**Solar litter boat for a shipyard**

**Who and why**
- The buyer is a marine integrator equipping one shipyard. It needs a small, remote-controlled solar boat that collects floating litter between moored ships and along slipways.
- The integrator supplies the launching trolley, crane slings and shore charger.

**What it must do**
- Carry 100 litres of litter, 40 kg wet. Catch pieces from a 28 mm bottle cap upward and keep them when backing out of a corner.
- Clear a path at least 1.3 m wide at 0.5 m/s.
- Turn within its own length.
- Work for 6 hours at an average draw of 315 W.
- Let one person empty it without tools.
- Stop by radio, and by hand from beside the intake.

**Limits**
- Stowed, at most 1.9 m wide and 2.6 m long.
- Aim for 160 kg empty. The yard's crane is limited to 250 kg, boat and litter together.
- Float in 0.3 m of water, and stand on a hard slip without damage.
- Stay afloat, loaded, after a single puncture.
- Salt water, rain and full sun. It lives outdoors.

**Must fit**
- The yard's shore charger: 25.6 V nominal, 20 A.
- Two-leg crane slings, fore and aft.

**Volume and money**
- 20 boats a year.
- Works cost aim: €15,000 a boat.
- Tooling budget: €40,000 for the whole boat.

**Who makes it**
- A small plastics and sheet-metal workshop. It does not laminate glass fibre.
- One fitter and a helper assemble each boat, so large parts must come apart for transport and repair.

# The design

**What the harbour asks for**

The load cases come first. Afloat, the boat carries 40 kg. On the crane it hangs with that litter aboard, and on the slip it stands on its own keels. For drag I treat the whole beam down to the hull bottoms as a flat wall: 1.63 × 0.19 m = 0.31 m². At 0.5 m/s and a drag coefficient of 1.2 that is ½ × 1025 × 1.2 × 0.31 × 0.25 = 48 N. For energy, 315 W × 6 h = 1890 Wh.

A single hull would need its intake ahead of the bow or along one side, where the load heels it. Two hulls leave a channel down the middle and put the litter on the centreline. I set them 1190 mm apart on centres, which leaves 746 mm between the rub strips. Their waterplane is about 1.75 m², so 40 kg sinks the boat 40 / (1025 × 1.75) = 22 mm. The intake can therefore sit at one height, empty or full.

**Keeping what it catches**

The cheapest collector is an open basket with its mouth at the waterline. It loses because litter floats out again whenever the boat backs away from a corner. A belt lifts the litter over a rim instead. It is a bought polypropylene modular belt, 500 mm wide, with 62 mm flights every 254 mm, rising at 22 degrees over 990.6 mm between shafts. At the head the flights pass 80 mm above the basket's rim level.

At 45 rpm, twelve teeth of 25.4 mm pitch give 0.23 m/s. With 20 kg on the slope and friction of 0.3, the pull is 196 × (0.375 + 0.278) = 128 N. At 48.5 mm pitch radius that is 6.2 N m, against 10 rated and 20 peak from a 100 W worm gearmotor. The worm also holds the belt when power goes. The head shaft is 20 mm 316 bar in sealed flange bearings, turned to 14 mm for the gearbox. Taking the 11 mm left under the keyseat as a round, 20 N m gives 77 MPa in shear, against 0.577 × 205 = 118 at yield for annealed 316. The working 6.2 N m gives 24.

Two mesh guides widen the mouth to 1.53 m. The mesh openings are about 11 mm, the belt's slots 9 × 15 mm and the basket's drains 6 mm, so a bottle cap stays aboard.

The belt's slope begins at 126 + 54 × cos 22° = 176 mm above the hull bottoms. I estimate the water there at 184 mm. Those 8 mm matter again in the check.

**Hulls from a small tooling budget**

€40,000 rules out closed moulds for 2.2 m hulls, and the shop does not laminate. I thermoform ASA over single-sided tools. ASA stands sun and salt, and only six shapes need such a tool: tub, deck, basket, and the skin, bow arch and stern arch of the canopy. One tub and one deck serve both sides. The tub's sides flare by 15 degrees and the deck's walls by 3, which releases them from the tool. They are bonded at a flange under a rubber strip.

Two bulkheads divide each hull into three bays, with about 40 litres of foam a hull. Screws into the deck end in blind threads in bonded plates, so water cannot follow them.

**Joining the halves**

A welded frame would be stiff, but it would need a large fixture and could not come apart. I bolt sawn 30 × 30 aluminium profile. Its weak place is the corner. If about 120 kg hangs between the hulls, each of four deck beams carries 294 N at 240 mm from its post: 71 N m. One M8 end screw with a lever of 15 mm would see 4.7 kN before any wave or hoist. So each of the two portals gets a 4 mm 5052 plate running from deck beam to deck beam, on four M8 bolts and sixteen M6 screws.

**Thrust, steering and the ground**

One propeller with a rudder cannot turn a stopped boat. Two reversible thrusters 1190 mm apart can. Each is a bought flooded unit rated at 65 N bare. Guards with 8 mm slots close both ends of each nozzle against fingers and bags. They are about four fifths open, and I estimate 52 to 56 N is left at rated torque.

A bent 316 shoe drops each thruster 50 mm, which puts the top of the nozzle about 70 mm under the empty waterline. The 65 N acts 120 mm below the hull: 7.8 N m, or 43 N on each of two screws 180 mm apart. The nozzle then reaches 45 mm below the keel, so a 12 mm ASA skeg under each keel reaches 55 mm and takes the ground first.

**Power and the roof**

Two 25.6 V, 50 Ah lithium iron phosphate packs hold 2560 Wh. Six 60 W flexible panels lie on an arched canopy. The arch gives 2.5 m² of panel where a flat roof of the same plan gives about 2.1, though the panels never all face the sun together.

The canopy opens in halves from a central spine. I estimate a half at 14 kg, or 44 N m about its hinge when shut. Two 200 N gas springs act on 49 mm there (20 N m), so it rests shut. Open, they act on 149 mm (60 N m) against about 37, so it stays up. One spring alone gives 30 N m and would drop it on someone, so the aft spring of each half carries a locking tube. At full stroke the tube tips under the cylinder's end and holds the half up, with gas or without: 37 N m on 149 mm is 250 N. One hand presses it straight while the other draws the canopy down.

**Emptying**

The ASA basket slides 800 mm aft on plastic-faced runners, under hold-downs that stop it floating up. Two ball-lock pins keep it home and two more end its travel. ASA outgrows aluminium by about 0.075 mm/K over the 1046 mm from front stop to lock pins, so the pin holes are slots 2.5 mm longer than round. That covers 33 K.

**Building and servicing**

The pontoons are fitted out first, and the conveyor and frame on a bench. The frame is then lowered on, and canopy and basket follow. Cables leave the decks through keyed plugs, so a pontoon comes off without rewiring. Aluminium near the water has four zinc anodes.

**Check against the brief**

Three needs still want design work: stop buttons on the bows, a hoist that is sized, and basket drains that film cannot seal. The model that follows has none of them, and all hold up its release.

- Size: met. 1.67 m over the lifting rings against 1.9, 2.36 m over the guides against 2.6.
- Mass: 160 kg is missed. My estimate is 187 kg with cable, to be weighed. At 160 kg the boat would float 15 mm higher and lift the belt's slope out of the water, so saving that mass means lowering the belt's foot too. Will the buyer accept 187 kg? With litter it is about 227 kg. Once the basket has drained, that is 23 kg under the crane's 250, too little to trust before the weighing. It can hold some 33 litres of water as it leaves the surface, so the first lift must be slow. Litter over the floor's drains would leave 260 kg on the hook, so 24 more drains open 15 mm up the basket's side walls. They let out all but 7 litres in about two minutes, which leaves 234 kg. Film over both could still leave 260, so a grid must hold it off the drains, and the basket grow by the grid's volume: then to be tested on a stand, with bags in the basket.
- Litter: 40 kg is carried. Volume is met: 583 × 1021 × 173 mm is 103 litres, less 2 for the raked end and half a litre for the floor ribs, if the tool is cut oversize for ASA's shrinkage. A basket 5 mm shallower would miss it by more than 2. Catching a 28 mm cap, and retention, are to be tested.
- Path: met, 1.53 m against 1.3.
- Speed: about 104 N against 48 N needed. A bollard pull and a run afloat must confirm it.
- Turning: to be tested.
- Endurance: met at 315 W, on the packs alone: 2560 Wh against 1890, and still 2048 with a fifth lost to age. At full throttle, 35 A, they last under three hours.
- Depth: about 245 mm loaded against 300, met with the basket home. With the full basket drawn out it is about 285 mm at the nozzles, too close for an estimate: to be measured afloat.
- Standing on the slip: the skegs keep the nozzles 10 mm clear. To be tested loaded.
- Puncture: with one bay flooded I estimate the water 7 mm below the bulkheads' cable openings. To be worked out again from the weighed boat, then tested. A gash across a bulkhead is not covered: does the buyer count it as a single puncture?
- Emptying: the basket draws out without tools, and the litter is then cleared out by hand, or the basket is slung from its four eyes. Drawn out full in one go, it would load the hold-downs with about 560 N and the runners with 1020 N, so at a friction of 0.2 the pull would reach some 320 N. That is heavy for one person. Rollers at a friction of 0.05 would cut it to 79 N, but on a slip steeper than 1 in 20 the basket would run out by itself once unpinned. So it keeps its plain runners and comes out in two pulls, as a label on its aft end must show; the model leaves that label out. Up to 515 mm its weight stays over the runners, and the pull is 0.2 × 459 = 92 N. There the aft half is cleared, all within 540 mm of the aft rim. With 20 kg left in the fore half, the hold-downs bear 111 N and the runners 374 N at 800 mm: 97 N. Met by these sums when the litter is cleared by hand; the friction, with grit on the runners, is to be tested. The eyes clear the runners only at 800 mm, so a basket that is to be slung full still takes the pull of some 320 N, and two people.
- Stopping: by radio, the stop switch or a lost signal cuts all drives, to be tested between steel hulls. By hand, a button sits about 0.6 m from the belt's foot, but inside the canopy's mouth, so the reach from beside the intake is to be tested. Neither button aboard can be seen from a quay alongside. By hand it is therefore missed: each bow needs a stop button on deck outside the canopy, in plain sight. To be worked out are a place that mooring lines clear, a sealed way through a deck that serves both sides, and the leads from each bow to the stop loop.
- Shore charging: a 20 A socket on each deck, fused at 25 A and reached with the canopy raised, takes the charger's 20 A. The plug's pattern must be asked of the yard.
- Slings: two eyes fore and two aft, on the hulls' outer walls. Shared evenly, each lifts 227 × 9.81 / 4 = 557 N, but two may carry it all, undrained water too: 260 × 9.81 / 2 = 1275 N each, and more as the legs lean. Eyes and deck walls must be sized for that. So must the deck beams' joints: a hull hung by its outer wall turns about its posts with 1275 × 0.455 = 580 N m, less what its own weight takes off, where each beam bears 71 N m afloat. Missed until these are worked out, for which the legs' lean must be known. Then to be tested by a proof pull above that load on each eye in turn, at the legs' lean.
- Weather: ASA, anodised aluminium, 316 and sealed electrics are chosen for it. The hatches under a hose, and 316 on aluminium in salt, are to be tested.
- Coming apart: pontoons, frame, canopy halves and basket do. Whether two people can lift each must be worked out from its mass.
- Cost: not costed. The €15,000 and the €40,000 both stay open until parts, hours and the six tools are priced. Single-sided tools, shared hull parts and sawn profile serve it.

design.py (build123d, millimetres) builds the pieces and their assembly, and ends with product, the parts list, where each made piece names the folder of its shop programs. Its other words: bodies: what moves as one, the first standing still; joins: how the copies of a body hold; joints: a tree, each at 0 in the pose drawn; after: joints that move first; flexible: thin and springy; stops: copies that meet at the end of a range; loops: pins that close a linkage; couples: gears, screws, belts and cables; cables: drawn only; order: each copy with the way it comes from, and how far; show: about six seconds of the product at work; slings: cloth or cord fast to two bodies; bends: pressed aside as the other moves; in_place: wound, tied or threaded where it sits; carries: the load of its use; yearly: how many are made in a year; spec: the ratings, loads, sizes and flows of such a product; drives: what moves each axis; tools: tool points with their payload; balances: it walks, flies, swims or balances. Part 1 of 5:

FILE: design.py
"""Solar catamaran that lifts floating litter. x to starboard, y to the bow, z up from the hull bottoms; the assembly stands on its skegs."""
import functools
import math

from build123d import *


SIDES = (1, -1)  # starboard, port
ENDS = (1, -1)  # bow, stern
ON = (Align.CENTER, Align.CENTER, Align.MIN)
UNDER = (Align.CENTER, Align.CENTER, Align.MAX)
CLEAR = {3: 3.4, 4: 4.5, 5: 5.5, 6: 6.6, 8: 8.5}
PITCH = {3: 0.5, 4: 0.7, 5: 0.8, 6: 1, 8: 1.25, 12: 1.5, 16: 1.5, 20: 1.5, 24: 1.5, 25: 1.5, 30: 1.5}
RUN_OUT = 1.6  # pitches of drilled hole beyond a blind thread


def sin(a):
    return math.sin(math.radians(a))


def cos(a):
    return math.cos(math.radians(a))


def tan(a):
    return math.tan(math.radians(a))


HULL_X, HULL_W, HULL_L, HULL_R, WALL = 595, 414, 2174, 107, 5
DECK_Z, DECK_H, DECK_DRAFT, DECK_EDGE, FLANGE = 320, 125, 3, 35, 11
SEAM_Z = DECK_Z - DECK_H
RUB_OUT, RUB_H = 15, 18
ROOT_R, TOOL_PLATE = 3, 20  # the blend where a formed wall leaves its flange; the base of a forming tool
TUB_FLARE, BILGE_R, KNUCKLE_R, STEP_R = 15, 20, 150, 40  # the hull under water
RUN_Z, RUN_Y, KEEL_AFT, KEEL_FORE, BOW_RAKE = 135, -720, -450, 830, 30
STEP_YS, STEP_Z = (430, 505), 50  # the forefoot is cut away, so that the bows sit low and the belt's slope begins under water
RUN_SLOPE = math.degrees(math.atan2(RUN_Z, KEEL_AFT - RUN_Y))
SKEG_H, SKEG_T, SKEG_YS, SKEG_NOSE = 55, 12, (-540, 600), 5  # it reaches below the thruster
BULKHEAD_T, WAY, WAY_Z, TRIM_T, TRIM_LAP = 6, (200, 36), 268, 1.5, 6  # the cable way's sill stands above the water when any one bay is holed
FOAM_L, FOAM_W, FOAM_U, FOAM_Y, FOAM_TOP, RUN_FOAM_TOP = 320, 270, 100, 245, 260, 170  # closed-cell foam, 40 L a hull
PLATE_T, BACKING_T, BEDDING_T = 5, 15, 1  # tapped plates, and the rubber under some
BLIND = {4: 6.5, 5: 8.5, 6: 10, 8: 15}  # depths of the threads that must let no water through

# Hatches: middle (u, y), lid (width, length, corner)
LONG_AT, LONG_LID = (0, 722), (264, 515, 55)
SMALL_AT, SMALL_LID = (25, 222), (270, 245, 22)
LAND, COAMING_T, LID_T, LID_EDGE = 22, 3, 6, 3
GASKET_T, GASKET_GAP, GASKET_LANDS = 4, 2.7, (11, 21)  # soft closed-cell EPDM sponge, 20 kPa at this squeeze
LID_Z = DECK_Z + COAMING_T + GASKET_GAP
LID_SEAM, LID_SEAM_W, LID_SEAM_DEPTH = 19, 2, 1
HANDLE_U, HANDLE_Y, LOCK_U, HANDLE_TURN = 76, 137, 124, 90
HANDLE, LOCK = (68, 58, 50), (28, 20, 30)  # quarter-turn latches: flange, body, and the reach of the cam
CUP_FLANGE, CUP_DEPTH, SPINDLE_D, SPINDLE_THREAD, SQUARE, CAM_W, CAM_T = 3, 8, 12, 12, 8, 16, 4
CAM_DROP = LID_Z + LID_T - (DECK_Z - WALL)
CLAMP_U, CLAMP_PITCH, CLAMP_REACH, CLAMP_ARM, CLAMP_TURN = 150, 44, 30, (17, 26), 180
LID_HINGE_L, LID_HINGE_Y, LID_PIN_GAP, LID_PIN_Z, LID_OPEN = 180, 105, 3.5, LID_Z + LID_T / 2, 105
LID_RIB_H, LONG_RIB, SHORT_RIB_L = 25, (38, 440), 176  # from the lid's middle, and length
SHORT_RIB_U, SMALL_RIB_U, SMALL_RIB_Y = 95, 78, (SHORT_RIB_L + LID_T) / 2  # from the lid's middle
LUG, LUG_EYE, LUG_DROP, CORD_D, KNOT_D = (45, 10), 10, 26, 5, 13  # a lid's stay: length and thickness of its two lugs, their eyes' radius and depth
STAY_ARMS, STAY_YS = (150, 236), (196, 68)  # its eyes on lid and deck from the hinge pin; from the middle of a long and of a small lid

# Deck fittings
CLEAT_AT, CLEAT_HOLES = (-12, 1022), (84, 22)
EYE_Y, EYE_Z, EYE_PITCH = 590, DECK_Z - 75, 48
EYE_U = HULL_W / 2 - (EYE_Z - SEAM_Z) * tan(DECK_DRAFT)
BEAM_BOLTS, KEEPER_BOLTS = (-140, -50), (-6, 8)  # u
BEAM_PLATE = (310, 40, 20)
POWER_SOCKETS, LIGHT_SOCKETS, VENT_AT = [(-125, -50), (-125, 50)], [(-125, 0), (-78, 24), (-78, -24)], (-25, 0)
POWER_SOCKET, LIGHT_SOCKET = (24, 30, 55), (16, 22, 40)  # thread, depth below the deck, height with its plug
GLAND_PLATE_U, ISOLATOR_AT, INLET_AT, PANEL_D, ISOLATOR_DEPTH, INLET_DEPTH = -72, (-25, 44), (-25, -44), 24, 36, 28

# Frame of 30 x 30 profile, slot 8
BAR, SLOT, SLOT_LIP, SLOT_FLOOR, CORE, END_THREAD, NUT_PITCH = 30, 8.2, 12.8, 6, 6.8, 22, 50
RAIL_X, RAIL_Z, RAIL_AFT, PORTAL_Y = 355, DECK_Z - 43, -934, 410
POST_Z, POST_L, DECK_BEAM_L = RAIL_Z + BAR / 2, 348, 200
BEAM_Z, CROSS_Z = DECK_Z + BAR / 2, POST_Z + POST_L + BAR / 2
STUB_Y, STUB_L = 160, 220  # the conveyor's short posts
PORTAL_T, CROWN_LIP, CROWN_BOLT_X, CROWN_BOLT_YS = 4, 54, 10, (28, 44)
KNEE_BOLTS, POST_NUT_ZS, BEAM_NUT_XS, CABLE_WAY_Z = (405, 525), (385, 535), (70, 300), 775
BOW_STOP, BOW_STOP_Z, BOW_STOP_PITCH, BOW_STOP_FLOOR = (76, 50, 48), 460, 58, 4  # the stop station on the starboard fore post
BOW_STOP_ZS = [BOW_STOP_Z + k * BOW_STOP_PITCH / 2 for k in ENDS]
BUNDLE, CABLE_TIE_Z, CABLE_TIE_X, CLIP_H = 22, POST_NUT_ZS[1], 215, 13  # cables on the aft portal and in clips

# Canopy. Angles run from the crown down. Skin and end caps are formed apart and bonded
ARCH_R, ARCH_Z, SKIN, FOOT_Z = 630, DECK_Z - 100, 4, DECK_Z + 16
SKIN_Y, PANEL_PITCH, CROWN_GAP, TAIL = -41, 578, 2, 15
SKIN_L = 3 * PANEL_PITCH
SPINE_W, SPINE_H, SPINE_WALL, SPINE_L, SPINE_TOP = 45, 30, 4, SKIN_L - 4, ARCH_Z + ARCH_R
PAD, PAD_U, PAD_Y, PAD_T, PAD_SQUEEZE = (40, 44), 14, 375, 20, 2.5  # the latched skin presses its foot into pads of 40 Shore A
SKIN_FROM, SKIN_TO = 2.4, math.degrees(math.acos((DECK_Z + PAD_T - PAD_SQUEEZE - ARCH_Z) / (ARCH_R - SKIN)))
ARCH_DRAFT, GLUE_LINE = 3, 0.1
SEAM_R = ARCH_R + TAIL * tan(ARCH_DRAFT)
STERN_L, STERN_EDGE, STERN_OPENING = 48, 24, 587
NOSE_L, NOSE_R, NOSE_RISE, BOW_L, BOW_OPENING = 134, 520, 50, 161, 474
STRAP_T, STRAP_FROM, STRAP_TO = 3, 2.8, 79
RIB_T, RIB_DEPTH, RIB_HEAD, RIB_FROM, RIB_TO = 12, 35, 52, 2.9, 78
PIVOT_YS = [end * PORTAL_Y - BAR / 2 for end in ENDS]  # the aft faces of posts and ribs
HINGE_X, HINGE_Z, HINGE_PITCH, HINGE_L, LEAF_T = 24.5, SPINE_TOP + 3, 760, 76, 2.5
HINGE_SCREW_X, HINGE_SCREW_PITCH, LEAF_ANGLE = 11, 26, 3.6
FLOAT_HOLE = 9  # in the skin under the end hinges, as it grows more than the stringer in the sun
HINGE_YS = [SKIN_Y + k * HINGE_PITCH for k in (-1, 0, 1)]
STRINGER_W, STRINGER_H, STRINGER_WALL, STRINGER_L = 20, 30, 4, 2 * HINGE_PITCH + 90
STRINGER_R = math.sqrt((ARCH_R - SKIN) ** 2 - (STRINGER_W / 2) ** 2)
PANEL_T, PANEL_FROM, PANEL_TO, CELLS_FROM, CELLS_TO = 2, 4.7, 71.5, 6.2, 60
PANEL_YS = [SKIN_Y + k * PANEL_PITCH for k in (-1, 0, 1)]
PANEL_RIVETS = [(5.45, y) for y in (-262, 0, 262)] + [(67.5, y) for y in (-250, -110, 110, 250)]
JUNCTION_ANGLE, LEAD_ANGLE, LEAD_HOLE, RIVET_GRIP = 63.5, 73.3, 17, 6.1
PLUG_ANGLE, PLUG_Y, RETURN_R, CLIP_ANGLES, CLIP_R = 62, -345, 608, (18, 34, 50), ARCH_R - SKIN - GLUE_LINE
SPINE_CLIPS, CLIP_X, CLIP_Z = [(1, -600)] + [(-1, y) for y in (-600, -200, 200, 600)], 11, SPINE_TOP - SPINE_H - CLIP_H  # side and y
LATCH_Y, LATCH_RIVETS, LATCH_PIN, KEEPER_Z = PORTAL_Y, (72.2, 73.4), (627, DECK_Z + 56), DECK_Z + 14
LATCH_CRANK, LEVER_W, BARB = (3.5, 9.5), 13, 2.5  # shut, the crank stands 20 degrees past the line from keeper to pin
BAIL_D, BAIL_W, BAIL_BOW, BAIL_SHORT = 2.5, 18, 8, 0.2  # spring wire with bowed legs, shorter than its reach to the keeper
OPEN, SPRING_FOOT, SPRING_ANGLE, SPRING_R = 70, (RAIL_X, 600), 16, 590  # a short arm when shut, so that the canopy rests on its pads
SPRING_HEAD = (SPRING_R * sin(SPRING_ANGLE), ARCH_Z + SPRING_R * cos(SPRING_ANGLE))
SPRING_OPEN = (HINGE_X + (SPRING_HEAD[0] - HINGE_X) * cos(OPEN) - (SPRING_HEAD[1] - HINGE_Z) * sin(OPEN),
               HINGE_Z + (SPRING_HEAD[0] - HINGE_X) * sin(OPEN) + (SPRING_HEAD[1] - HINGE_Z) * cos(OPEN))
SPRING_L = math.dist(SPRING_FOOT, SPRING_HEAD)
STROKE = math.dist(SPRING_FOOT, SPRING_OPEN) - SPRING_L
SPRING_RESERVE = 10  # of the stroke, unused with the canopy shut
BUSH_D, BUSH_L, BUSH_BORE, JOURNAL_D, JOURNAL_L = 16, 10, 8.2, 12, 8.4
SPRING_YS = [y - BUSH_L - JOURNAL_L / 2 for y in PIVOT_YS]
STOP_BOX, STOP_Y, CAMERA_MOUNT_Y, MOUNT_PITCH = (50, 50, 66), -840, 750, 90
CAMERA_Y, CAMERA_DROP = 845, 112

# Basket: 100 L nominal
BASKET_Y, RIM_Z, RIM_W, RIM_L, RIM_R, RIM, LIP, BRIM, BASKET_T = -384, DECK_Z - 19, 636, 1074, 34, 22, 12, 15, 4
BASKET_DEPTH, BASKET_DRAFT, BASKET_EDGE, BASKET_CORNER = 173, 3, 8, 22
BASKET_RAKE, RAKE_Y, RAKE_R = 30, 400, 40  # the fore end rises out of the water like a punt's bow
DRAINS, DRAIN_D, DRAIN_Y, DRAIN_UP = (8, 12, 70), 6, -70, 15  # across, along, pitch; the last is the height of the side walls' drains above the floor
FLOOR_RIB, FLOOR_RIB_YS = (550, 30, 8), (-350, -140, 70, 280)  # inside, so that the bottom is smooth
BASKET_EYE_Y, BASKET_EYE_DROP = 200, 65  # four eyes for a sling, all clear of the runners when it is drawn
RUNNER, RUNNER_T, RUNNER_L, RUNNER_BOLTS = 30, 3, 1122, (-504, -168, 168, 504)
HOLD_DOWN, HOLD_DOWN_T, HOLD_DOWN_L, HOLD_DOWN_Z = (20, 40), 4, 1030, RIM_Z + 1
GLIDE_W, GLIDE_LIP, GLIDE_T = 18, 14, 1.5
RUNNER_X, RUNNER_Z = RAIL_X - BAR / 2 - HOLD_DOWN_T, RIM_Z - LIP - GLIDE_T
WING_X, WING_Z = RUNNER_X - 2, RIM_Z - BASKET_T
PIN_X, PIN_Y, PIN_D, PIN_HOLE, KNOB_D, KNOB_H, PIN_GRIP, PULL_OUT = 322, 528, 6, 6.3, 20, 16, 40, 800
OUT_PIN_X, OUT_PIN_Y, OUT_PIN_GRIP, NOTCH_X = 328.5, 486, 20, 323  # the pins that end the basket's pull, and the wings' edge beside them
PIN_SLOT, PIN_SPARE = 2.5, 1.5  # a lock pin's slot in the wing, as the warm basket outgrows the runners; the grip that is left over its balls
PIN_SLEEVE_D, PIN_SLEEVE_L = 16, PIN_GRIP - PIN_SPARE - (WING_Z - RUNNER_Z) - RUNNER_T

# Conveyor. s runs up the slope from the foot shaft, n stands square to the belt
FOOT_Y, FOOT_SHAFT_Z, SLOPE = 990, DECK_Z - 194, 22
BELT_PITCH, TEETH, LINKS, FLIGHT_LINKS = 25.4, 12, 90, 10
CENTRES = (LINKS - TEETH) * BELT_PITCH / 2
BELT_W, BELT_R, BELT_T, FLIGHT_H, FLIGHT_T, FIRST_FLIGHT = 500, 44, 10, 62, 5, 161
LANES, TOOTH_W, TOOTH_H, RIM_WIDTH, HUB_L = (-170, 0, 170), 8, 5, 18, 44
CHEEK_X, CHEEK_T, CHEEK_LOW, CHEEK_HIGH, FLARE_TIP = 256, 3, -55, 62, (302, 109)
CHEEK_FROM, CHEEK_TO, CHEEK_OUT = -45, 1045, CHEEK_X + CHEEK_T
CHEEK_LINE = [(CHEEK_X + 30, CHEEK_LOW), (CHEEK_X + CHEEK_T / 2, CHEEK_LOW), (CHEEK_X + CHEEK_T / 2, CHEEK_HIGH), FLARE_TIP]
TIE, WEAR_W, WEAR_T, WEAR_FROM, WEAR_TO = 20, 25, 10, 65, 925
TIE_N = BELT_R - WEAR_T - TIE / 2
TIES = [90] + [(FOOT_Y + TIE_N * sin(SLOPE) - y) / cos(SLOPE) for y in (PORTAL_Y, STUB_Y)]
TIE_ZS = [FOOT_SHAFT_Z + s * sin(SLOPE) + TIE_N * cos(SLOPE) for s in TIES]
HEAD_Y, HEAD_Z = FOOT_Y - CENTRES * cos(SLOPE), FOOT_SHAFT_Z + CENTRES * sin(SLOPE)
SHAFT_D, KEY, KEY_L, KEY_DEPTH, FOOT_JOURNAL, TAKE_UP = 20, 6, 32, 3.5, 16, 20
HEAD_ENDS, DRIVE_D, DRIVE_L, DRIVE_KEY, DRIVE_KEY_DEPTH = (-360, 284), 14, 54, 5, 3
BLOCK, BLOCK_BOLT, BEARING_BOLT, NUT_PLATE_T = (40, 76, 20), 26, 35.5, 8
SPACER_D, SPACER_L = 25, RAIL_X - BAR / 2 - CHEEK_OUT
GEARBOX_W, GEARBOX_BOLT, ARM_T, ARM_BOLT_Z = 63, 23, 4, 450

# Bow guides
GUIDE_AT, GUIDE_ANGLE, GUIDE_L, GUIDE_TOP, GUIDE_POST = (322, 1095), 18, 470, DECK_Z - 48, 137
GUIDE_LOW, MESH_PITCH, MESH_WIRE = GUIDE_TOP - GUIDE_POST - BAR, 13, 1.6
STAY_T, STAY_R, STAY_H, STAY_Z, STAY_BOLTS, STAY_PITCH = 5, 7, 50, 195, (755, 778), 30
APRON_T, APRON_AFT, APRON_LOW, APRON_TOP = 3, 1034, 110, [(-62, 165), (-4, STAY_Z + STAY_H / 2)]  # its top edge, along the guide, passes under the flare
ANODE, ANODE_X, ANODE_S = (80, 25, 12), CHEEK_X + 19, 70


def on_guide(along, ahead):
    return GUIDE_AT[0] + along * cos(GUIDE_ANGLE) - ahead * sin(GUIDE_ANGLE), GUIDE_AT[1] + along * sin(GUIDE_ANGLE) + ahead * cos(GUIDE_ANGLE)


APRON_X, APRON_AHEAD, STAY_AHEAD = CHEEK_OUT + APRON_T / 2, -(BAR + APRON_T) / 2, -(BAR + STAY_T) / 2 - APRON_T
APRON_LINE = [(APRON_X, APRON_AFT), on_guide((APRON_X - on_guide(0, APRON_AHEAD)[0]) / cos(GUIDE_ANGLE), APRON_AHEAD), on_guide(BAR, APRON_AHEAD)]
STAY_LINE = [(CHEEK_OUT + STAY_T / 2, 744), (CHEEK_OUT + STAY_T / 2, 803), on_guide(-12, STAY_AHEAD), on_guide(BAR, STAY_AHEAD)]
STRUT_D, STRUT_ALONG, BUFFER_D, BUFFER_L, BUFFER_STUD = 30, 282, 40, 30, 18  # square to the bow's wall
DOUBLER, DOUBLER_Z = (180, 76, 12), 245
STRUT_L = (on_guide(STRUT_ALONG, -BAR / 2)[1] - HULL_L / 2) * cos(DECK_DRAFT) + (GUIDE_TOP - SEAM_Z) * sin(DECK_DRAFT) - BUFFER_L
STRUT_MITRE = math.degrees(math.acos(cos(GUIDE_ANGLE) * cos(DECK_DRAFT)))

# Thrusters under the raked sterns
THRUSTER_Y, NOZZLE_D, PROP_D, HUB_D, PAD_H, SHOE_T = -890, 120, 102, 46, 64, 6
SHOE_DROP, SHOE_L, SHOE_W, SHOE_SEAT, SHOE_SLOPE, SHOE_R = 50, 208, 42, 64, 55, 9  # the drop keeps the nozzle half its diameter under water with the basket empty
THRUSTER_Z = RUN_Z - SHOE_DROP - SHOE_T - PAD_H
NOZZLE_FORE, NOZZLE_AFT, PAD_PITCH, SHOE_BOLTS, GUARD_T, GUARD_BOLT = 24, -40, 20, (82, -98), 2, 56
GUARD_SLOT, GUARD_WEB, GUARD_RINGS, GUARD_SPOKES = 8, 1.5, 3, 6  # slots too narrow for a finger, between webs that hardly slow the jet
SHOE_MID, STERN_PLATE = sum(SHOE_BOLTS) / 2, (210, 30, BACKING_T)
SHOE_HALF = [(SHOE_SEAT / 2, SHOE_DROP), (SHOE_SEAT / 2 + SHOE_DROP / tan(SHOE_SLOPE), 0), (SHOE_L / 2, 0)]
SHOE_LINE = [(SHOE_MID + end * y, -drop - SHOE_T / 2) for end in ENDS[::-1] for y, drop in SHOE_HALF[::end]]
STANDPIPE_AT, STANDPIPE_D, STANDPIPE_H, STANDPIPE_HEAD = (120, THRUSTER_Y + SHOE_MID), 30, 75, (50, 18)  # abeam of the thruster's pad, to starboard in both hulls; its top stands above the waterline
SEAL_T, SEAL_GAP = 2, 1.6
STANDPIPE_BORE, STANDPIPE_THREAD, CABLE_BEND = 24, 14, 3.3  # cables bend to this many diameters
LEAD_D, LEAD_DROP, LEAD_SWING = 10, SHOE_T + 5.5, 12  # the motor's lead rises inside the shoe, runs level under the hull, and swings wide in the skin fitting

# Electrics in the hulls
BATTERY, BATTERY_Y, TRAY_T, ROD_L, ROD_SLEEVE_D = (168, 260, 210), 665, 6, 230, 9
ROD_Y = BATTERY[1] / 2 + ROD_SLEEVE_D / 2 + 5.5  # room for a case that comes 2 over its size
TRAY_LINE = [(-96, 36), (-96, TRAY_T / 2), (96, TRAY_T / 2), (96, 36)]
TERMINALS, TERMINAL_H, TERMINAL_THREAD = [(s * 50, -100) for s in SIDES], 6, 14
PACK_FUSES, PACK_FUSES_FLOOR, BELT_FUSE, BELT_FUSE_Y, BELT_FUSE_BOLT = (144, 40, 20), 6, (76, 24, 26), -305, 46
TAPE = (19, 280, 1)  # elastic, so that aluminium and ASA can grow apart
SHELF_T, SHELF_H, SHELF_L, DRIVER_U, UNIT_BOLT, CLINCH_D = 2, 60, 640, 32, 62, 5.4
SHELF_LINE = [(-92, 1), (-66, 1), (-66, SHELF_H - 1), (66, SHELF_H - 1), (66, 1), (92, 1)]
BATTEN, BATTEN_THREAD = (170, 24, 20), 14.5
BOX, BOX_Y, BOX_Z, BOX_WALL = (130, 180, 84), -860, RUN_Z + WALL + BATTEN[2], 3
BOX_FEET, BOX_POSTS, BOX_BOSS, BOSS_THREAD, BOX_LID_T = (150, 140), (114, 164), 12, 10.5, 5
# Entries: across, height, and the cable that they seal
POWER_GLANDS = [(-36, 62, 7), (0, 62, 14), (36, 62, 7), (-36, 26, 14), (0, 26, 4), (36, 26, 14)]
CONTROL_GLANDS = [(-36, 62, 7), (0, 62, 7), (36, 62, 7), (0, 26, 4), (-36, 26, 4)]
GLANDS = {4: (16, 22, 26), 7: (16, 22, 26), 10: (20, 24, 28), 14: (25, 30, 32)}  # by cable: thread, across flats, height
SENSOR, SENSOR_U, SENSOR_Z, SENSOR_FACES = (40, 30, 25), -60, 28, [(1, 1), (-1, 1), (-1, -1)]  # one in each bay: its bulkhead, and the way that it faces
ANTENNA, ANTENNA_AT = (20, 100, 4), (140, -722)
BOARD, BOARD_CORNER, BOARD_HOLES, BOARD_Y = (84, 70, 1.6), 2, (76, 62), -15
PLUGS, PLUG_ROW, RADIO_ROW = {"link": 19, "bilge": 2, "belt": -10, "thruster": -24}, 26, -29
CONTACTOR_Y, FUSES_Y, BLOCK_PITCH = -50, 8, 64


# ---------------------------------------------------------------- shared shapes

def grid(across, along):
    return [(i * across / 2, j * along / 2) for i in SIDES for j in ENDS]


def radial(angle, y=0.0, r=ARCH_R):
    """A place on the starboard arch, about the arch's centre, with z pointing outward."""
    return Rot(0, angle, 0) * Pos(0, y, r)


def sector(r0, r1, a0, a1):
    """A piece of a ring between two angles from the crown."""
    arcs = [[(r * sin(a), r * cos(a)) for a in (a0, (a0 + a1) / 2, a1)] for r in (r0, r1)]
    with BuildSketch() as sketch:
        with BuildLine():
            for arc in arcs:
                ThreePointArc(*arc)
            Line(arcs[0][0], arcs[1][0])
            Line(arcs[0][2], arcs[1][2])
        make_face()
    return sketch.sketch


def folded(line, thickness, radius):
    """The section of a sheet that is bent along this middle line."""
    with BuildSketch() as sketch:
        with BuildLine():
            FilletPolyline(*line, radius=radius + thickness / 2)
        trace(line_width=thickness)
    return sketch.sketch


def drilled(size, holes, corner=4):
    """A flat plate on z = 0 with holes (x, y, d)."""
    with BuildPart() as plate:
        with BuildSketch():
            RectangleRounded(size[0], size[1], corner)
            for x, y, d in holes:
                with Locations((x, y)):
                    Circle(d / 2, mode=Mode.SUBTRACT)
        extrude(amount=size[2])
    return plate.part


def mirrored(shape):
    with BuildPart() as other:
        add(shape.mirror(Plane.YZ))
    return other.part


def slab(plan, low, high):
    with BuildPart() as plate:
        extrude(Plane.XY.offset(low) * plan, amount=high - low)
    return plate.part


def on_plate(body, plate, radius):
    """A formed body on its flange or on the tool's base, blended at the root."""
    with BuildPart() as whole:
        add([body, plate])
        fillet(next(face for face in whole.faces() if face.inner_wires()).inner_wires()[0].edges(), radius)
    return whole.part


def bilge_edges(body):
    """Where the bottom of a tub meets its sides."""
    sides = [e for f in body.faces() if -0.7 < f.normal_at().Z < 0 for e in f.edges()]
    return [e for f in body.faces() if f.normal_at().Z < -0.7 for e in f.edges() if any(e.is_same(o) for o in sides)]


def sunk(d):
    """The room for an ISO 10642 screw below z = 0."""
    with BuildPart() as room:
        Cone(d / 2, 1.12 * d, 0.62 * d, align=UNDER)
        Cylinder(CLEAR[d] / 2, 12, align=UNDER)
    return room.part


def tap_room(d, depth):
    """A blind thread below z = 0, and the drilled hole that runs on beyond it."""
    core, floor = CORE if d == 8 else d - PITCH[d], depth + RUN_OUT * PITCH[d]
    with BuildPart() as room:
        with BuildSketch(Plane.XZ):
            Polygon((0, 0), (0, -floor - 0.3 * core), (core / 2, -floor), (core / 2, -depth), (d / 2, -depth), (d / 2, 0), align=None)
        revolve(axis=Axis.Z)
    return room.part


# ---------------------------------------------------------------- pontoons, about the middle of the seam

def hull_plan(out):
    with BuildSketch() as sketch:
        RectangleRounded(HULL_W + 2 * out, HULL_L + 2 * out, HULL_R + out)
    return sketch.sketch


@functools.cache
def deck_body(inset):
    with BuildPart() as body:
        extrude(hull_plan(-inset / cos(DECK_DRAFT)), amount=DECK_H - inset, taper=DECK_DRAFT)
        fillet(body.edges().group_by(Axis.Z)[-1], DECK_EDGE - inset)
    return body.part


@functools.cache
def tub_body(inset):
    """Flared sides, a raised forefoot, a raked bow, and a run that rises over the thruster."""
    keel = [(-HULL_L, RUN_Z), (RUN_Y, RUN_Z), (KEEL_AFT, 0), (STEP_YS[0], 0), (STEP_YS[1], STEP_Z), (KEEL_FORE, STEP_Z), (KEEL_FORE + (DECK_Z - STEP_Z) / tan(BOW_RAKE), DECK_Z)]
    with BuildPart() as body:
        extrude(hull_plan(-inset / cos(TUB_FLARE)), amount=SEAM_Z + 5, dir=(0, 0, -1), taper=TUB_FLARE)
        with BuildSketch(Plane.YZ.shift_origin((0, 0, -SEAM_Z))) as sketch:
            Polygon(*keel, (-HULL_L, DECK_Z), align=None)
            fillet([v for v in sketch.vertices() if -HULL_L < v.X < 0], KNUCKLE_R)
            fillet([v for v in sketch.vertices() if 0 < v.X < HULL_L / 2], STEP_R)
            if inset:
                offset(amount=-inset)
        extrude(amount=HULL_W, both=True, mode=Mode.INTERSECT)
        fillet(bilge_edges(body.part), BILGE_R - inset)
    return body.part


def opening(lid, land=LAND):
    """What a lid of this size covers, or with a smaller land what lies round it."""
    with BuildSketch() as sketch:
        RectangleRounded(lid[0] - 2 * land, lid[1] - 2 * land, max(lid[2] - land, 12))
    return sketch.sketch


HATCHES = [(at[0], end * at[1], lid) for at, lid in ((LONG_AT, LONG_LID), (SMALL_AT, SMALL_LID)) for end in ENDS]
CLAMP_YS = [end * LONG_AT[1] + k * HANDLE_Y for end in ENDS for k in ENDS]
CLEAT_BOLTS = [(CLEAT_AT[0] + u, end * CLEAT_AT[1] + y) for end in ENDS for u, y in grid(*CLEAT_HOLES)]
CLAMP_BOLTS = [(CLAMP_U, y + k * CLAMP_PITCH / 2) for y in CLAMP_YS for k in ENDS]
DECK_FITTINGS = [(*at, d) for spots, d in ((POWER_SOCKETS, POWER_SOCKET[0]), (LIGHT_SOCKETS, LIGHT_SOCKET[0]), ([VENT_AT], 12), ([ISOLATOR_AT, INLET_AT], PANEL_D)) for at in spots]
DECK_HOLES = ([(u, y, CLEAR[5]) for u, y in CLEAT_BOLTS + CLAMP_BOLTS] + [(u, end * PORTAL_Y, 9) for u in BEAM_BOLTS for end in ENDS]
              + [(u, end * LATCH_Y, CLEAR[4]) for u in KEEPER_BOLTS for end in ENDS] + [(u, y, d + 1) for u, y, d in DECK_FITTINGS])
EYES = [Pos(EYE_U, end * EYE_Y, EYE_Z - SEAM_Z) * Rot(0, 90 - DECK_DRAFT, 0) for end in ENDS]
EYE_BOLTS = [eye * Pos(k * EYE_PITCH / 2, 0, 0) for eye in EYES for k in ENDS]
TUB_HOLES = [(0, THRUSTER_Y + y, CLEAR[6]) for y in SHOE_BOLTS] + [(*STANDPIPE_AT, STANDPIPE_D + 1)]


def deck_plug(margin=20):
    return on_plate(deck_body(WALL), slab(hull_plan(margin), -TOOL_PLATE, 0), ROOT_R + WALL)


def make_deck():
    with BuildPart() as deck:
        add(on_plate(deck_body(0), slab(hull_plan(FLANGE), 0, WALL), ROOT_R))
        add(deck_plug(), mode=Mode.SUBTRACT)
        with BuildSketch(Plane.XY.offset(DECK_H)):
            for u, y, lid in HATCHES:
                with Locations((u, y)):
                    add(opening(lid))
            for u, y, d in DECK_HOLES:
                with Locations((u, y)):
                    Circle(d / 2)
        extrude(amount=-2 * WALL, mode=Mode.SUBTRACT)
        with Locations(*EYE_BOLTS):
            Cylinder(CLEAR[5] / 2, 3 * WALL, mode=Mode.SUBTRACT)
    return deck.part


def make_hull_tub():
    with BuildPart() as tub:
        add(tub_body(0))
        extrude(hull_plan(FLANGE), amount=-WALL)
        add(tub_body(WALL), mode=Mode.SUBTRACT)
        for u, y, d in TUB_HOLES:
            with Locations((u, y, RUN_Z - SEAM_Z)):
                Cylinder(d / 2, 3 * WALL, mode=Mode.SUBTRACT)
    return tub.part


def make_skeg():
    """Bonded on edge under the keel, across both bulkheads, with a fillet of adhesive each side. It takes the ground in shallows and ashore, before the thruster can"""
    aft, fore = SKEG_YS
    keel = [(fore, STEP_Z), (STEP_YS[1], STEP_Z), (STEP_YS[0], 0), (KEEL_AFT, 0), (aft, (KEEL_AFT - aft) * tan(RUN_SLOPE))]
    with BuildPart() as skeg:
        with BuildSketch() as sketch:
            Polygon(*keel, (aft, -SKEG_H), (STEP_YS[0], -SKEG_H), (fore, STEP_Z - SKEG_NOSE), align=None)
            fillet(sketch.vertices().sort_by_distance((KEEL_AFT, 0, 0))[0], KNUCKLE_R)
            fillet([v for v in sketch.vertices() if 0 < v.X < fore - 1 or v.Y < -SKEG_H / 2], STEP_R)
        extrude(amount=SKEG_T)
    return skeg.part


def make_bulkhead():
    """Under a portal, where it props the beam plate. Bonded all round, it keeps a leak to one of three bays; cables pass at its top"""
    half, top, low = HULL_W / 2 - WALL / cos(TUB_FLARE), DECK_H - WALL, WALL - SEAM_Z
    side = [(half + low * tan(TUB_FLARE), low), (half, 0), (HULL_W / 2 - WALL / cos(DECK_DRAFT) - top * tan(DECK_DRAFT), top)]
    with BuildPart() as bulkhead:
        with BuildSketch() as sketch:
            Polygon(*side, *[(-x, y) for x, y in side[::-1]], align=None)
            fillet(sketch.vertices().group_by(Axis.Y)[-1], DECK_EDGE - WALL + 1)
            fillet(sketch.vertices().group_by(Axis.Y)[0], BILGE_R - WALL + 0.5)
            with Locations((0, WAY_Z - SEAM_Z)):
                SlotOverall(*WAY, mode=Mode.SUBTRACT)
            with Locations((0, top)):
                Rectangle(BEAM_PLATE[0] + 2, 2 * BEAM_PLATE[2], mode=Mode.SUBTRACT)
        extrude(amount=BULKHEAD_T)
    return bulkhead.part


def make_way_trim():
    """A rubber U-section round a bulkhead's cable way"""
    with BuildPart() as trim:
        with BuildSketch():
            SlotOverall(WAY[0] + 2 * TRIM_LAP, WAY[1] + 2 * TRIM_LAP)
            SlotOverall(WAY[0] - 2 * TRIM_T, WAY[1] - 2 * TRIM_T, mode=Mode.SUBTRACT)
        extrude(amount=BULKHEAD_T / 2 + TRIM_T, both=True)
        with BuildSketch():
            Rectangle(HULL_W, HULL_W)
            SlotOverall(*WAY, mode=Mode.SUBTRACT)
        extrude(amount=BULKHEAD_T / 2, both=True, mode=Mode.SUBTRACT)
    return trim.part


def tub_side(z):
    """u of the tub's inner face."""
    return HULL_W / 2 - WALL / cos(TUB_FLARE) - (SEAM_Z - z) * tan(TUB_FLARE)


def on_rake(y, knuckle, slope, z=0):
    """y and z on the inner face of the bow's rake or of the run."""
    return y, z + abs(y - knuckle) * tan(slope) + WALL / cos(slope)


# Foam that limits the water in a holed bay: section, in (u, z) or (y, z), and length. It leaves the bilge, the hatches and the cables' way free
BOW_FOOT, BOW_HEAD, RUN_FOOT = *[on_rake(y, KEEL_FORE, BOW_RAKE, STEP_Z) for y in (845, 1040)], on_rake(-490, KEEL_AFT, RUN_SLOPE)
FOAM = {
    "Side foam": ([(FOAM_U, BILGE_R), (tub_side(BILGE_R), BILGE_R), (tub_side(SEAM_Z), SEAM_Z), (tub_side(SEAM_Z) - 5, FOAM_TOP), (FOAM_U, FOAM_TOP)], FOAM_L),
    "Bow foam": ([BOW_FOOT, BOW_HEAD, (BOW_HEAD[0], FOAM_TOP), (BOW_FOOT[0], FOAM_TOP)], FOAM_W),
    "Run foam": ([(KEEL_AFT, RUN_FOAM_TOP), (RUN_Y, RUN_FOAM_TOP), on_rake(RUN_Y, KEEL_AFT, RUN_SLOPE), RUN_FOOT, (KEEL_AFT, RUN_FOOT[1])], FOAM_W),
}


def foam_block(section, length):
    with BuildPart() as block:
        with BuildSketch():
            Polygon(*section, align=None)
        extrude(amount=length / 2, both=True)
    return block.part


def make_side_foam():
    return foam_block(*FOAM["Side foam"])


def make_bow_foam():
    return foam_block(*FOAM["Bow foam"])


def make_run_foam():
    return foam_block(*FOAM["Run foam"])


# Backing plates: size, and tapped holes (x, y, thread)
BACKING = {
    "Cleat plate": ((110, 40, BACKING_T), [(u, y, 5) for u, y in grid(*CLEAT_HOLES)]),
    "Eye plate": ((68, 40, BACKING_T), [(k * EYE_PITCH / 2, 0, 5) for k in ENDS]),
    "Hatch lug": ((CLAMP_PITCH + 18, 25, BACKING_T), [(k * CLAMP_PITCH / 2, 0, 5) for k in ENDS]),
    "Beam plate": (BEAM_PLATE, [(u, 0, 8) for u in BEAM_BOLTS] + [(u, 0, 4) for u in KEEPER_BOLTS]),
    "Gland plate": ((156, 140, PLATE_T), [(u - GLAND_PLATE_U, y, d) for u, y, d in DECK_FITTINGS]),
    "Stern plate": (STERN_PLATE, [(y - SHOE_MID, 0, 6) for y in SHOE_BOLTS]),
    "Box batten": (BATTEN, [(k * BOX_FEET[1] / 2, 0, 4) for k in ENDS]),
    "Take-up plate": ((*BLOCK[:2], NUT_PLATE_T), [(0, k * BLOCK_BOLT, 6) for k in ENDS]),
    "Stay plate": ((44, 20, NUT_PLATE_T), [(y - sum(STAY_BOLTS) / 2, 0, 6) for y in STAY_BOLTS]),
}


def backing_bar(size, holes, depth=None):
    """Bonded inside the hull. Its threads are blind, so that no water follows the screws."""
    with BuildPart() as bar:
        Box(*size, align=ON)
        for x, y, d in holes:
            with Locations((x, y, size[2])):
                add(tap_room(d, depth or BLIND[d]), mode=Mode.SUBTRACT)
    return bar.part


def make_cleat_plate():
    return backing_bar(*BACKING["Cleat plate"])


def make_eye_plate():
    return backing_bar(*BACKING["Eye plate"])


def make_hatch_lug():
    """Takes a clamp's screws"""
    return backing_bar(*BACKING["Hatch lug"])


def make_beam_plate():
    """Lies across the deck on a bulkhead; takes the screws of a deck beam and of a latch's keeper"""
    return backing_bar(*BACKING["Beam plate"])


def make_box_batten():
    return backing_bar(*BACKING["Box batten"], BATTEN_THREAD)


def make_bow_doubler():
    """Bonded inside the bow, behind a guide's buffer"""
    return drilled(DOUBLER, [], 15)


def make_gland_gasket():
    """Beds the gland plate and seals the holes in the deck"""
    size, holes = BACKING["Gland plate"]
    return drilled((*size[:2], BEDDING_T), [(x, y, d + 1) for x, y, d in holes])


def make_gland_plate():
    return drilled(*BACKING["Gland plate"])


def make_stern_plate():
    """Of the same steel as the thruster's shoe and its screws, which come from the sea into blind threads"""
    return backing_bar(*BACKING["Stern plate"])


def make_stern_gasket():
    """Clamped under the stern plate by the thruster's screws, round which it seals"""
    return drilled((*STERN_PLATE[:2], BEDDING_T), [(x, y, CLEAR[d]) for x, y, d in BACKING["Stern plate"][1]])


def ring(lid, outer, inner, thickness):
    with BuildPart() as piece:
        with BuildSketch():
            add(opening(lid, outer))
            add(opening(lid, inner), mode=Mode.SUBTRACT)
        extrude(amount=thickness)
    return piece.part


def make_long_coaming():
    return ring(LONG_LID, -4, LAND, COAMING_T)


def make_small_coaming():
    return ring(SMALL_LID, 0, LAND, COAMING_T)


def make_long_gasket():
    return ring(LONG_LID, *GASKET_LANDS, GASKET_T)


def make_small_gasket():
    return ring(SMALL_LID, *GASKET_LANDS, GASKET_T)


LONG_CUPS, SMALL_CUPS = [(HANDLE_U - LONG_AT[0], k * HANDLE_Y) for k in ENDS], [(LOCK_U - SMALL_AT[0], 0)]


def hatch_lid(size, cups, latch, seam=0):
    with BuildPart() as lid:
        extrude(opening(size, 0), amount=LID_T)
        fillet(lid.edges().group_by(Axis.Z)[-1], LID_EDGE)
        with Locations(*[(x, y, LID_T) for x, y in cups]):
            CounterBoreHole(latch[1] / 2, latch[0] / 2, CUP_FLANGE)
        if seam:
            with Locations((0, 0, LID_T - LID_SEAM_DEPTH)):
                add(ring(size, seam - LID_SEAM_W / 2, seam + LID_SEAM_W / 2, LID_SEAM_DEPTH), mode=Mode.SUBTRACT)
    return lid.part


def make_long_lid():
    return hatch_lid(LONG_LID, LONG_CUPS, HANDLE, LID_SEAM)


def make_small_lid():
    return hatch_lid(SMALL_LID, SMALL_CUPS, LOCK)


def stiffener(length, high, thick):
    """Bonded on edge under a lid or on a floor"""
    with BuildPart() as rib:
        with BuildSketch() as sketch:
            Rectangle(length, high, align=(Align.CENTER, Align.MAX))
            chamfer(sketch.vertices().group_by(Axis.Y)[0], 15)
        extrude(amount=thick)
    return rib.part


def make_long_lid_rib():
    return stiffener(LONG_RIB[1], LID_RIB_H, LID_T)


def make_small_lid_rib():
    """Three stiffen a small lid's free edges, and one a long lid's edge between its handles"""
    return stiffener(SHORT_RIB_L, LID_RIB_H, LID_T)


def make_stay_lug():
    """Bonded on edge under a lid, or under the deck beside its hatch; about the eye that takes the lid's stay"""
    with BuildPart() as lug:
        with BuildSketch():
            Polygon((-LUG_EYE, 0), (LUG_EYE * cos(30), -LUG_EYE * sin(30)), (LUG[0] - LUG_EYE, LUG_DROP - 6), (LUG[0] - LUG_EYE, LUG_DROP), (-LUG_EYE, LUG_DROP), align=None)
            Circle(LUG_EYE)
            Circle(0.75 * CORD_D, mode=Mode.SUBTRACT)
        extrude(amount=LUG[1])
    return lug.part


# The eyes of a stay from the hinge pin, in (u, z), with the lid shut; the cord is taut when the lid stands open
STAY_EYES = [Vector(arm, top - LUG_DROP - LID_PIN_Z) for arm, top in zip(STAY_ARMS, (LID_Z, DECK_Z - WALL))]
STAY_SPAN, STAY_TAUT = ((STAY_EYES[1] - STAY_EYES[0].rotate(Axis.Z, angle)).length for angle in (0, LID_OPEN))


def make_lid_stay():
    """A cord with a knot behind each lug. It takes a lean on the open lid off the hinge, and lies in a loop when the lid is shut"""
    r, back = STAY_SPAN / 2, 1 - (LUG[1] + KNOT_D) / 2
    leg = (STAY_TAUT - math.pi * r) / 2
    with BuildPart() as stay:
        with BuildLine():
            Line((-r, back), (-r, leg))
            ThreePointArc((-r, leg), (0, leg + r), (r, leg))
            Line((r, leg), (r, back))
        with BuildSketch(Plane((-r, back, 0), z_dir=(0, 1, 0))):
            Circle(CORD_D / 2)
        sweep()
        with Locations((-r, back), (r, back)):
            Sphere(KNOT_D / 2, rotation=(90, 0, 0))
    return stay.part


# ---------------------------------------------------------------- frame; each bar runs along z from 0

SLOT_SIDE = [(SLOT / 2, BAR / 2), (SLOT / 2, SLOT_LIP), (8.25, SLOT_LIP), (8.25, 10), (4.3, SLOT_FLOOR)]
PROFILE_SIDE = [(BAR / 2, BAR / 2 - 1.5), (BAR / 2 - 1.5, BAR / 2), *SLOT_SIDE, *[(-x, y) for x, y in SLOT_SIDE[::-1]]]
PROFILE = [(round(x * cos(a) - y * sin(a), 2), round(x * sin(a) + y * cos(a), 2)) for a in range(0, 360, 90) for x, y in PROFILE_SIDE]

# Length, ends that are tapped M8, and cross holes (along the bar, "x" or "y")
BARS = {
    "Rail": (PORTAL_Y + BAR / 2 - RAIL_AFT, (), [(y - RAIL_AFT, "y") for y in (-PORTAL_Y, STUB_Y, PORTAL_Y)]),
    "Aft post": (POST_L, (0, 1), [(BEAM_Z - POST_Z, "x"), (SPRING_FOOT[1] - POST_Z, "y")]),
    "Fore post": (POST_L, (0, 1), [(BEAM_Z - POST_Z, "x"), (TIE_ZS[1] - POST_Z, "x"), (SPRING_FOOT[1] - POST_Z, "y")]),
    "Conveyor post": (STUB_L, (0,), [(TIE_ZS[2] - POST_Z, "x")]),
    "Deck beam": (DECK_BEAM_L, (0,), [(HULL_X + u - RAIL_X - BAR / 2, "y") for u in BEAM_BOLTS] + [(x - RAIL_X - BAR / 2, "x") for x in KNEE_BOLTS]),
    "Cross beam": (2 * RAIL_X + BAR, (), [(BAR / 2, "y"), (2 * RAIL_X + BAR / 2, "y")]),
    "Guide bar": (GUIDE_L, (), [(BAR / 2, "y"), (GUIDE_L - BAR / 2, "y"), (STRUT_ALONG, "x")]),
    "Guide post": (GUIDE_POST, (0, 1), []),
}


def slotted_bar(length, tapped, holes):
    with BuildPart() as bar:
        with BuildSketch():
            Polygon(*PROFILE, align=None)
            Circle(CORE / 2, mode=Mode.SUBTRACT)
        extrude(amount=length)
        for end in tapped:
            with Locations((0, 0, end * length)):
                Cylinder(4, 2 * END_THREAD, mode=Mode.SUBTRACT)
        for z, axis in holes:
            with Locations((0, 0, z)):
                Cylinder(CLEAR[8] / 2, 2 * BAR, rotation=(90, 0, 0) if axis == "y" else (0, 90, 0), mode=Mode.SUBTRACT)
    return bar.part


def make_rail():
    return slotted_bar(*BARS["Rail"])

def make_aft_post():
    return slotted_bar(*BARS["Aft post"])


def make_fore_post():
    return slotted_bar(*BARS["Fore post"])


def make_conveyor_post():
    return slotted_bar(*BARS["Conveyor post"])


def make_deck_beam():
    return slotted_bar(*BARS["Deck beam"])


def make_cross_beam():
    return slotted_bar(*BARS["Cross beam"])


def make_guide_bar():
    return slotted_bar(*BARS["Guide bar"])


def make_guide_post():
    return slotted_bar(*BARS["Guide post"])


# The starboard half of a portal plate, in (x, z): from the neck down the outer edge and up the inner one; its window; its holes (x, z, d)
PORTAL_FOOT, PORTAL_TOP, PORTAL_IN, PORTAL_OUT = DECK_Z + 1, SPINE_TOP - SPINE_H, RAIL_X - BAR / 2 + 1, RAIL_X + BAR / 2 + DECK_BEAM_L - 2
PORTAL_UNDER, HAUNCH = CROSS_Z - BAR / 2 + 1, 65
PORTAL_EDGE = [(SPINE_W / 2, PORTAL_TOP), (SPINE_W / 2, 795), (110, 745), (295, 745), (405, 665), (PORTAL_OUT, DECK_Z + BAR), (PORTAL_OUT, PORTAL_FOOT),
               (PORTAL_IN, PORTAL_FOOT), (PORTAL_IN, PORTAL_UNDER - HAUNCH), (PORTAL_IN - HAUNCH, PORTAL_UNDER)]
KNEE_WINDOW = [(395, 380), (500, 380), (395, 585)]
PORTAL_HOLES = ([(x, BEAM_Z, CLEAR[8]) for x in KNEE_BOLTS] + [(*SPRING_FOOT, CLEAR[8]), (RAIL_X + BAR / 2, CABLE_TIE_Z, 8), (CABLE_TIE_X, CROSS_Z + BAR / 2, 8)]
                + [(RAIL_X, z, CLEAR[6]) for z in BOW_STOP_ZS]
                + [(RAIL_X, z + k * NUT_PITCH / 2, CLEAR[6]) for z in POST_NUT_ZS for k in ENDS] + [(x + k * NUT_PITCH / 2, CROSS_Z, CLEAR[6]) for x in BEAM_NUT_XS for k in ENDS])
PORTAL_LINE = [(PORTAL_T / 2, PORTAL_FOOT), (PORTAL_T / 2, PORTAL_TOP - PORTAL_T / 2), (CROWN_LIP, PORTAL_TOP - PORTAL_T / 2)]


def make_portal_plate():
    """One piece from deck beam to deck beam: it takes the hulls' moment off the bars' end screws, and carries the spine on its lip"""
    with BuildPart() as plate:
        extrude(Plane.YZ * folded(PORTAL_LINE, PORTAL_T, PORTAL_T + 1), amount=PORTAL_OUT + 1, both=True)
        with BuildSketch(Plane.XZ) as sketch:
            Polygon(*PORTAL_EDGE[::-1], *[(-x, z) for x, z in PORTAL_EDGE], align=None)
            for s in SIDES:
                Polygon(*[(s * x, z) for x, z in KNEE_WINDOW[::s]], align=None, mode=Mode.SUBTRACT)
            fillet([v for v in sketch.vertices() if v.Y < PORTAL_TOP - 1], 10)
            for x, z, d in PORTAL_HOLES:
                with Locations((x, z), (-x, z)):
                    Circle(d / 2, mode=Mode.SUBTRACT)
            with Locations((0, CABLE_WAY_Z)):
                Circle(LEAD_HOLE / 2, mode=Mode.SUBTRACT)
        extrude(amount=CROWN_LIP, both=True, mode=Mode.INTERSECT)
        with Locations(*[(s * CROWN_BOLT_X, y, PORTAL_TOP) for s in SIDES for y in CROWN_BOLT_YS]):
            Cylinder(CLEAR[4] / 2, 3 * PORTAL_T, mode=Mode.SUBTRACT)
    return plate.part


HINGE_SCREW_YS = [y + k * HINGE_SCREW_PITCH for y in HINGE_YS for k in (-1, 0, 1)]
CROWN_BOLTS = [(s * CROWN_BOLT_X, end * PORTAL_Y + BAR / 2 + y) for s in SIDES for end in ENDS for y in CROWN_BOLT_YS]
MOUNT_YS = [y + k * MOUNT_PITCH / 2 for y in (STOP_Y, CAMERA_MOUNT_Y) for k in ENDS]
# x, y, thread, 1 in the top wall or -1 in the bottom wall
SPINE_HOLES = [(s * HINGE_SCREW_X, y, 4, 1) for s in SIDES for y in HINGE_SCREW_YS] + [(x, y, 4, -1) for x, y in CROWN_BOLTS] + [(0, y, 4, -1) for y in MOUNT_YS]


def make_spine():
    with BuildPart() as spine:
        with BuildSketch(Plane.XZ.offset(-SKIN_Y)):
            Rectangle(SPINE_W, SPINE_H)
            Rectangle(SPINE_W - 2 * SPINE_WALL, SPINE_H - 2 * SPINE_WALL, mode=Mode.SUBTRACT)
        extrude(amount=SPINE_L / 2, both=True)
        for x, y, d, wall in SPINE_HOLES:
            with Locations((x, y, wall * SPINE_H / 2)):
                Cylinder(d / 2, 3 * SPINE_WALL, mode=Mode.SUBTRACT)
    return spine.part


# ---------------------------------------------------------------- canopy, about the arch's centre

# Angle, y, diameter
SKIN_HOLES = ([(LEAF_ANGLE, y, CLEAR[4] if abs(y - SKIN_Y) < HINGE_L else FLOAT_HOLE) for y in HINGE_SCREW_YS] + [(a, y + dy, 4.2) for y in PANEL_YS for a, dy in PANEL_RIVETS]
              + [(LEAD_ANGLE, y, LEAD_HOLE) for y in PANEL_YS] + [(a, end * LATCH_Y, 4.2) for a in LATCH_RIVETS for end in ENDS])


@functools.cache
def make_starboard_skin():
    with BuildPart() as skin:
        extrude(Plane.XZ.offset(-SKIN_Y) * sector(ARCH_R - SKIN, ARCH_R, SKIN_FROM, SKIN_TO), amount=SKIN_L / 2, both=True)
        add([radial(a, y) * Solid.make_cylinder(d / 2, 3 * SKIN, Plane.XY.offset(-2 * SKIN)) for a, y, d in SKIN_HOLES], mode=Mode.SUBTRACT)
    return skin.part


def make_port_skin():
    return mirrored(make_starboard_skin())


@functools.cache
def stern_body(inset, lip=0):
    """The stern arch along y from the seam: a round shoulder, a face that leans 4 degrees, and the lip of the opening."""
    r, rim, face = SEAM_R - inset, STERN_OPENING + SKIN - inset, STERN_L - 1 - inset
    height = face - (r - rim) * tan(4)
    knee = (r - height * tan(ARCH_DRAFT), height)
    with BuildPart() as body:
        with BuildSketch() as sketch:
            Polygon((0, -lip), (r + lip * tan(ARCH_DRAFT), -lip), knee, (rim, face), (rim - (inset + 1 + lip) * tan(3), STERN_L + lip), (0, STERN_L + lip), align=None)
            fillet(sketch.vertices().sort_by_distance((*knee, 0))[0], STERN_EDGE - inset)
        revolve(axis=Axis.Y)
    return body.part


@functools.cache
def bow_body(inset, lip=0):
    """The bow arch along y from the seam: its circles shrink and rise along a parabola, to a narrow face and the lip."""
    rows = []
    for k in range(7):
        share, lean, taper = (k / 6) ** 2, math.degrees(math.atan(1.2 * k / 6)), NOSE_L * (k / 6) * (1 - k / 6) * tan(ARCH_DRAFT)
        rows.append((TAIL + NOSE_L * k / 6 - inset * sin(lean), ARCH_R - (ARCH_R - NOSE_R) * share - taper - inset * cos(lean), NOSE_RISE * share))
    (y, r, _), rim, face = rows[-1], BOW_OPENING + SKIN - inset, BOW_L - 1 - inset
    knee = (r - (face - 3 - y) * 1.2, face - 3)
    with BuildPart() as body:
        with Locations((0, -lip, 0)):
            Cone(SEAM_R + lip * tan(ARCH_DRAFT) - inset, ARCH_R - inset, TAIL + lip, rotation=(-90, 0, 0), align=ON)
        for at, radius, rise in rows:
            with BuildSketch(Plane.XZ.offset(-at)):
                with Locations((0, rise)):
                    Circle(radius)
        loft()
        with BuildSketch(Plane.XY.offset(NOSE_RISE)) as sketch:
            Polygon((0, y), (r, y), knee, (rim, face), (rim - (inset + 1 + lip) * tan(3), BOW_L + lip), (0, BOW_L + lip), align=None)
            fillet(sketch.vertices().sort_by_distance((*knee, 0))[0], 24 - inset)
        revolve(axis=Axis((0, 0, NOSE_RISE), (0, 1, 0)))
    return body.part


@functools.cache
def arch_cap(body):
    with BuildPart() as cap:
        with Locations((CROWN_GAP, 0, FOOT_Z - ARCH_Z)):
            Box(SEAM_R, BOW_L, SEAM_R, align=Align.MIN)
        add(body(0), mode=Mode.INTERSECT)
        add(body(SKIN, 5), mode=Mode.SUBTRACT)
    return cap.part


def make_starboard_bow_arch():
    return arch_cap(bow_body)


def make_port_bow_arch():
    return mirrored(arch_cap(bow_body))


def make_port_stern_arch():
    return arch_cap(stern_body)


def make_starboard_stern_arch():
    return mirrored(arch_cap(stern_body))


def make_seam_strap():
    """Bonded behind the butt joint of skin and arch"""
    with BuildPart() as strap:
        extrude(Plane.XZ * sector(ARCH_R - SKIN - STRAP_T, ARCH_R - SKIN, STRAP_FROM, STRAP_TO), amount=TAIL, both=True)
    return strap.part


def make_rib():
    """Stiffens the skin from the latch to the ridge, where its toe hands the gas spring's push to the stringer. A panel's lead passes through it"""
    under = ARCH_R - SKIN
    with BuildPart() as rib:
        with BuildSketch():
            add(sector(under - RIB_DEPTH, under, RIB_FROM, RIB_TO))
            add(sector(under - RIB_HEAD, under, RIB_FROM, SPRING_ANGLE))
            with Locations((SPRING_HEAD[0], SPRING_HEAD[1] - ARCH_Z)):
                Circle(22)
                Circle(CLEAR[8] / 2, mode=Mode.SUBTRACT)
            with Locations((RETURN_R * sin(PLUG_ANGLE), RETURN_R * cos(PLUG_ANGLE))):
                Circle(5, mode=Mode.SUBTRACT)
            with Locations(Rot(0, 0, -LEAF_ANGLE) * Pos(0, STRINGER_R)):
                Rectangle(STRINGER_W, 2 * STRINGER_H, mode=Mode.SUBTRACT)
            add(sector(under - 3, under + 1, LATCH_RIVETS[0] - 0.7, LATCH_RIVETS[1] + 0.7), mode=Mode.SUBTRACT)
        extrude(amount=RIB_T)
    return rib.part


def make_stringer():
    """Under the skin's ridge edge, from hinge to hinge; takes their screws"""
    with BuildPart() as stringer:
        with BuildSketch(Plane.XZ):
            with Locations((0, -STRINGER_H / 2)):
                Rectangle(STRINGER_W, STRINGER_H)
                Rectangle(STRINGER_W - 2 * STRINGER_WALL, STRINGER_H - 2 * STRINGER_WALL, mode=Mode.SUBTRACT)
        extrude(amount=STRINGER_L / 2, both=True)
        with Locations(*[(0, y - SKIN_Y) for y in HINGE_SCREW_YS]):
            Cylinder(2, 3 * STRINGER_WALL, mode=Mode.SUBTRACT)
    return stringer.part


def make_pivot_bush():
    """Clamped by its bolt; a gas spring's eye turns on it"""
    with BuildPart() as bush:
        Cylinder(BUSH_D / 2, BUSH_L, align=ON)
        Cylinder(JOURNAL_D / 2, BUSH_L + JOURNAL_L, align=ON)
        chamfer(bush.edges().group_by(Axis.Z)[-1], 0.3)
        Hole(BUSH_BORE / 2)
    return bush.part


def make_canopy_pad():
    with BuildPart() as pad:
        with BuildSketch():
            RectangleRounded(*PAD, 4)
        extrude(amount=PAD_T)
    return pad.part


# ---------------------------------------------------------------- basket, below the top of its rim

def rim_plan(inward):
    with BuildSketch() as sketch:
        RectangleRounded(RIM_W - 2 * inward, RIM_L - 2 * inward, RIM_R - inward)
    return sketch.sketch


@functools.cache
def basket_body(out):
    """The room for the litter, grown by out."""
    with BuildPart() as body:
        with BuildSketch():
            RectangleRounded(RIM_W - 2 * (RIM - out), RIM_L - 2 * (RIM - out), BASKET_CORNER + out)
        extrude(amount=BASKET_DEPTH + out, dir=(0, 0, -1), taper=BASKET_DRAFT)
        with BuildSketch(Plane.YZ) as sketch:
            Polygon((-RIM_L, -BASKET_DEPTH), (RAKE_Y, -BASKET_DEPTH), (RAKE_Y + BASKET_DEPTH / tan(BASKET_RAKE), 0), (-RIM_L, 0), align=None)
            fillet(sketch.vertices().sort_by_distance((RAKE_Y, -BASKET_DEPTH, 0))[0], RAKE_R)
            if out:
                offset(amount=out)
        extrude(amount=RIM_W, both=True, mode=Mode.INTERSECT)
        fillet(bilge_edges(body.part), BASKET_EDGE + out)
    return body.part


DRAIN_HOLES = [((i - (DRAINS[0] - 1) / 2) * DRAINS[2], DRAIN_Y + (j - (DRAINS[1] - 1) / 2) * DRAINS[2]) for i in range(DRAINS[0]) for j in range(DRAINS[1])]
# On the side walls' outer faces, x down the wall and z outward
BASKET_EYES = [Rot(0, 0, 90 - 90 * s) * Pos(RIM_W / 2 - RIM + BASKET_T - BASKET_EYE_DROP * tan(BASKET_DRAFT), end * BASKET_EYE_Y, -BASKET_EYE_DROP) * Rot(0, 90 + BASKET_DRAFT, 0)
               for s in SIDES for end in ENDS]
BASKET_EYE_BOLTS = [eye * Pos(k * EYE_PITCH / 2, 0, 0) for eye in BASKET_EYES for k in ENDS]


def basket_plug(margin=20):
    return on_plate(basket_body(0), slab(rim_plan(-margin), 0, TOOL_PLATE), ROOT_R + BASKET_T)
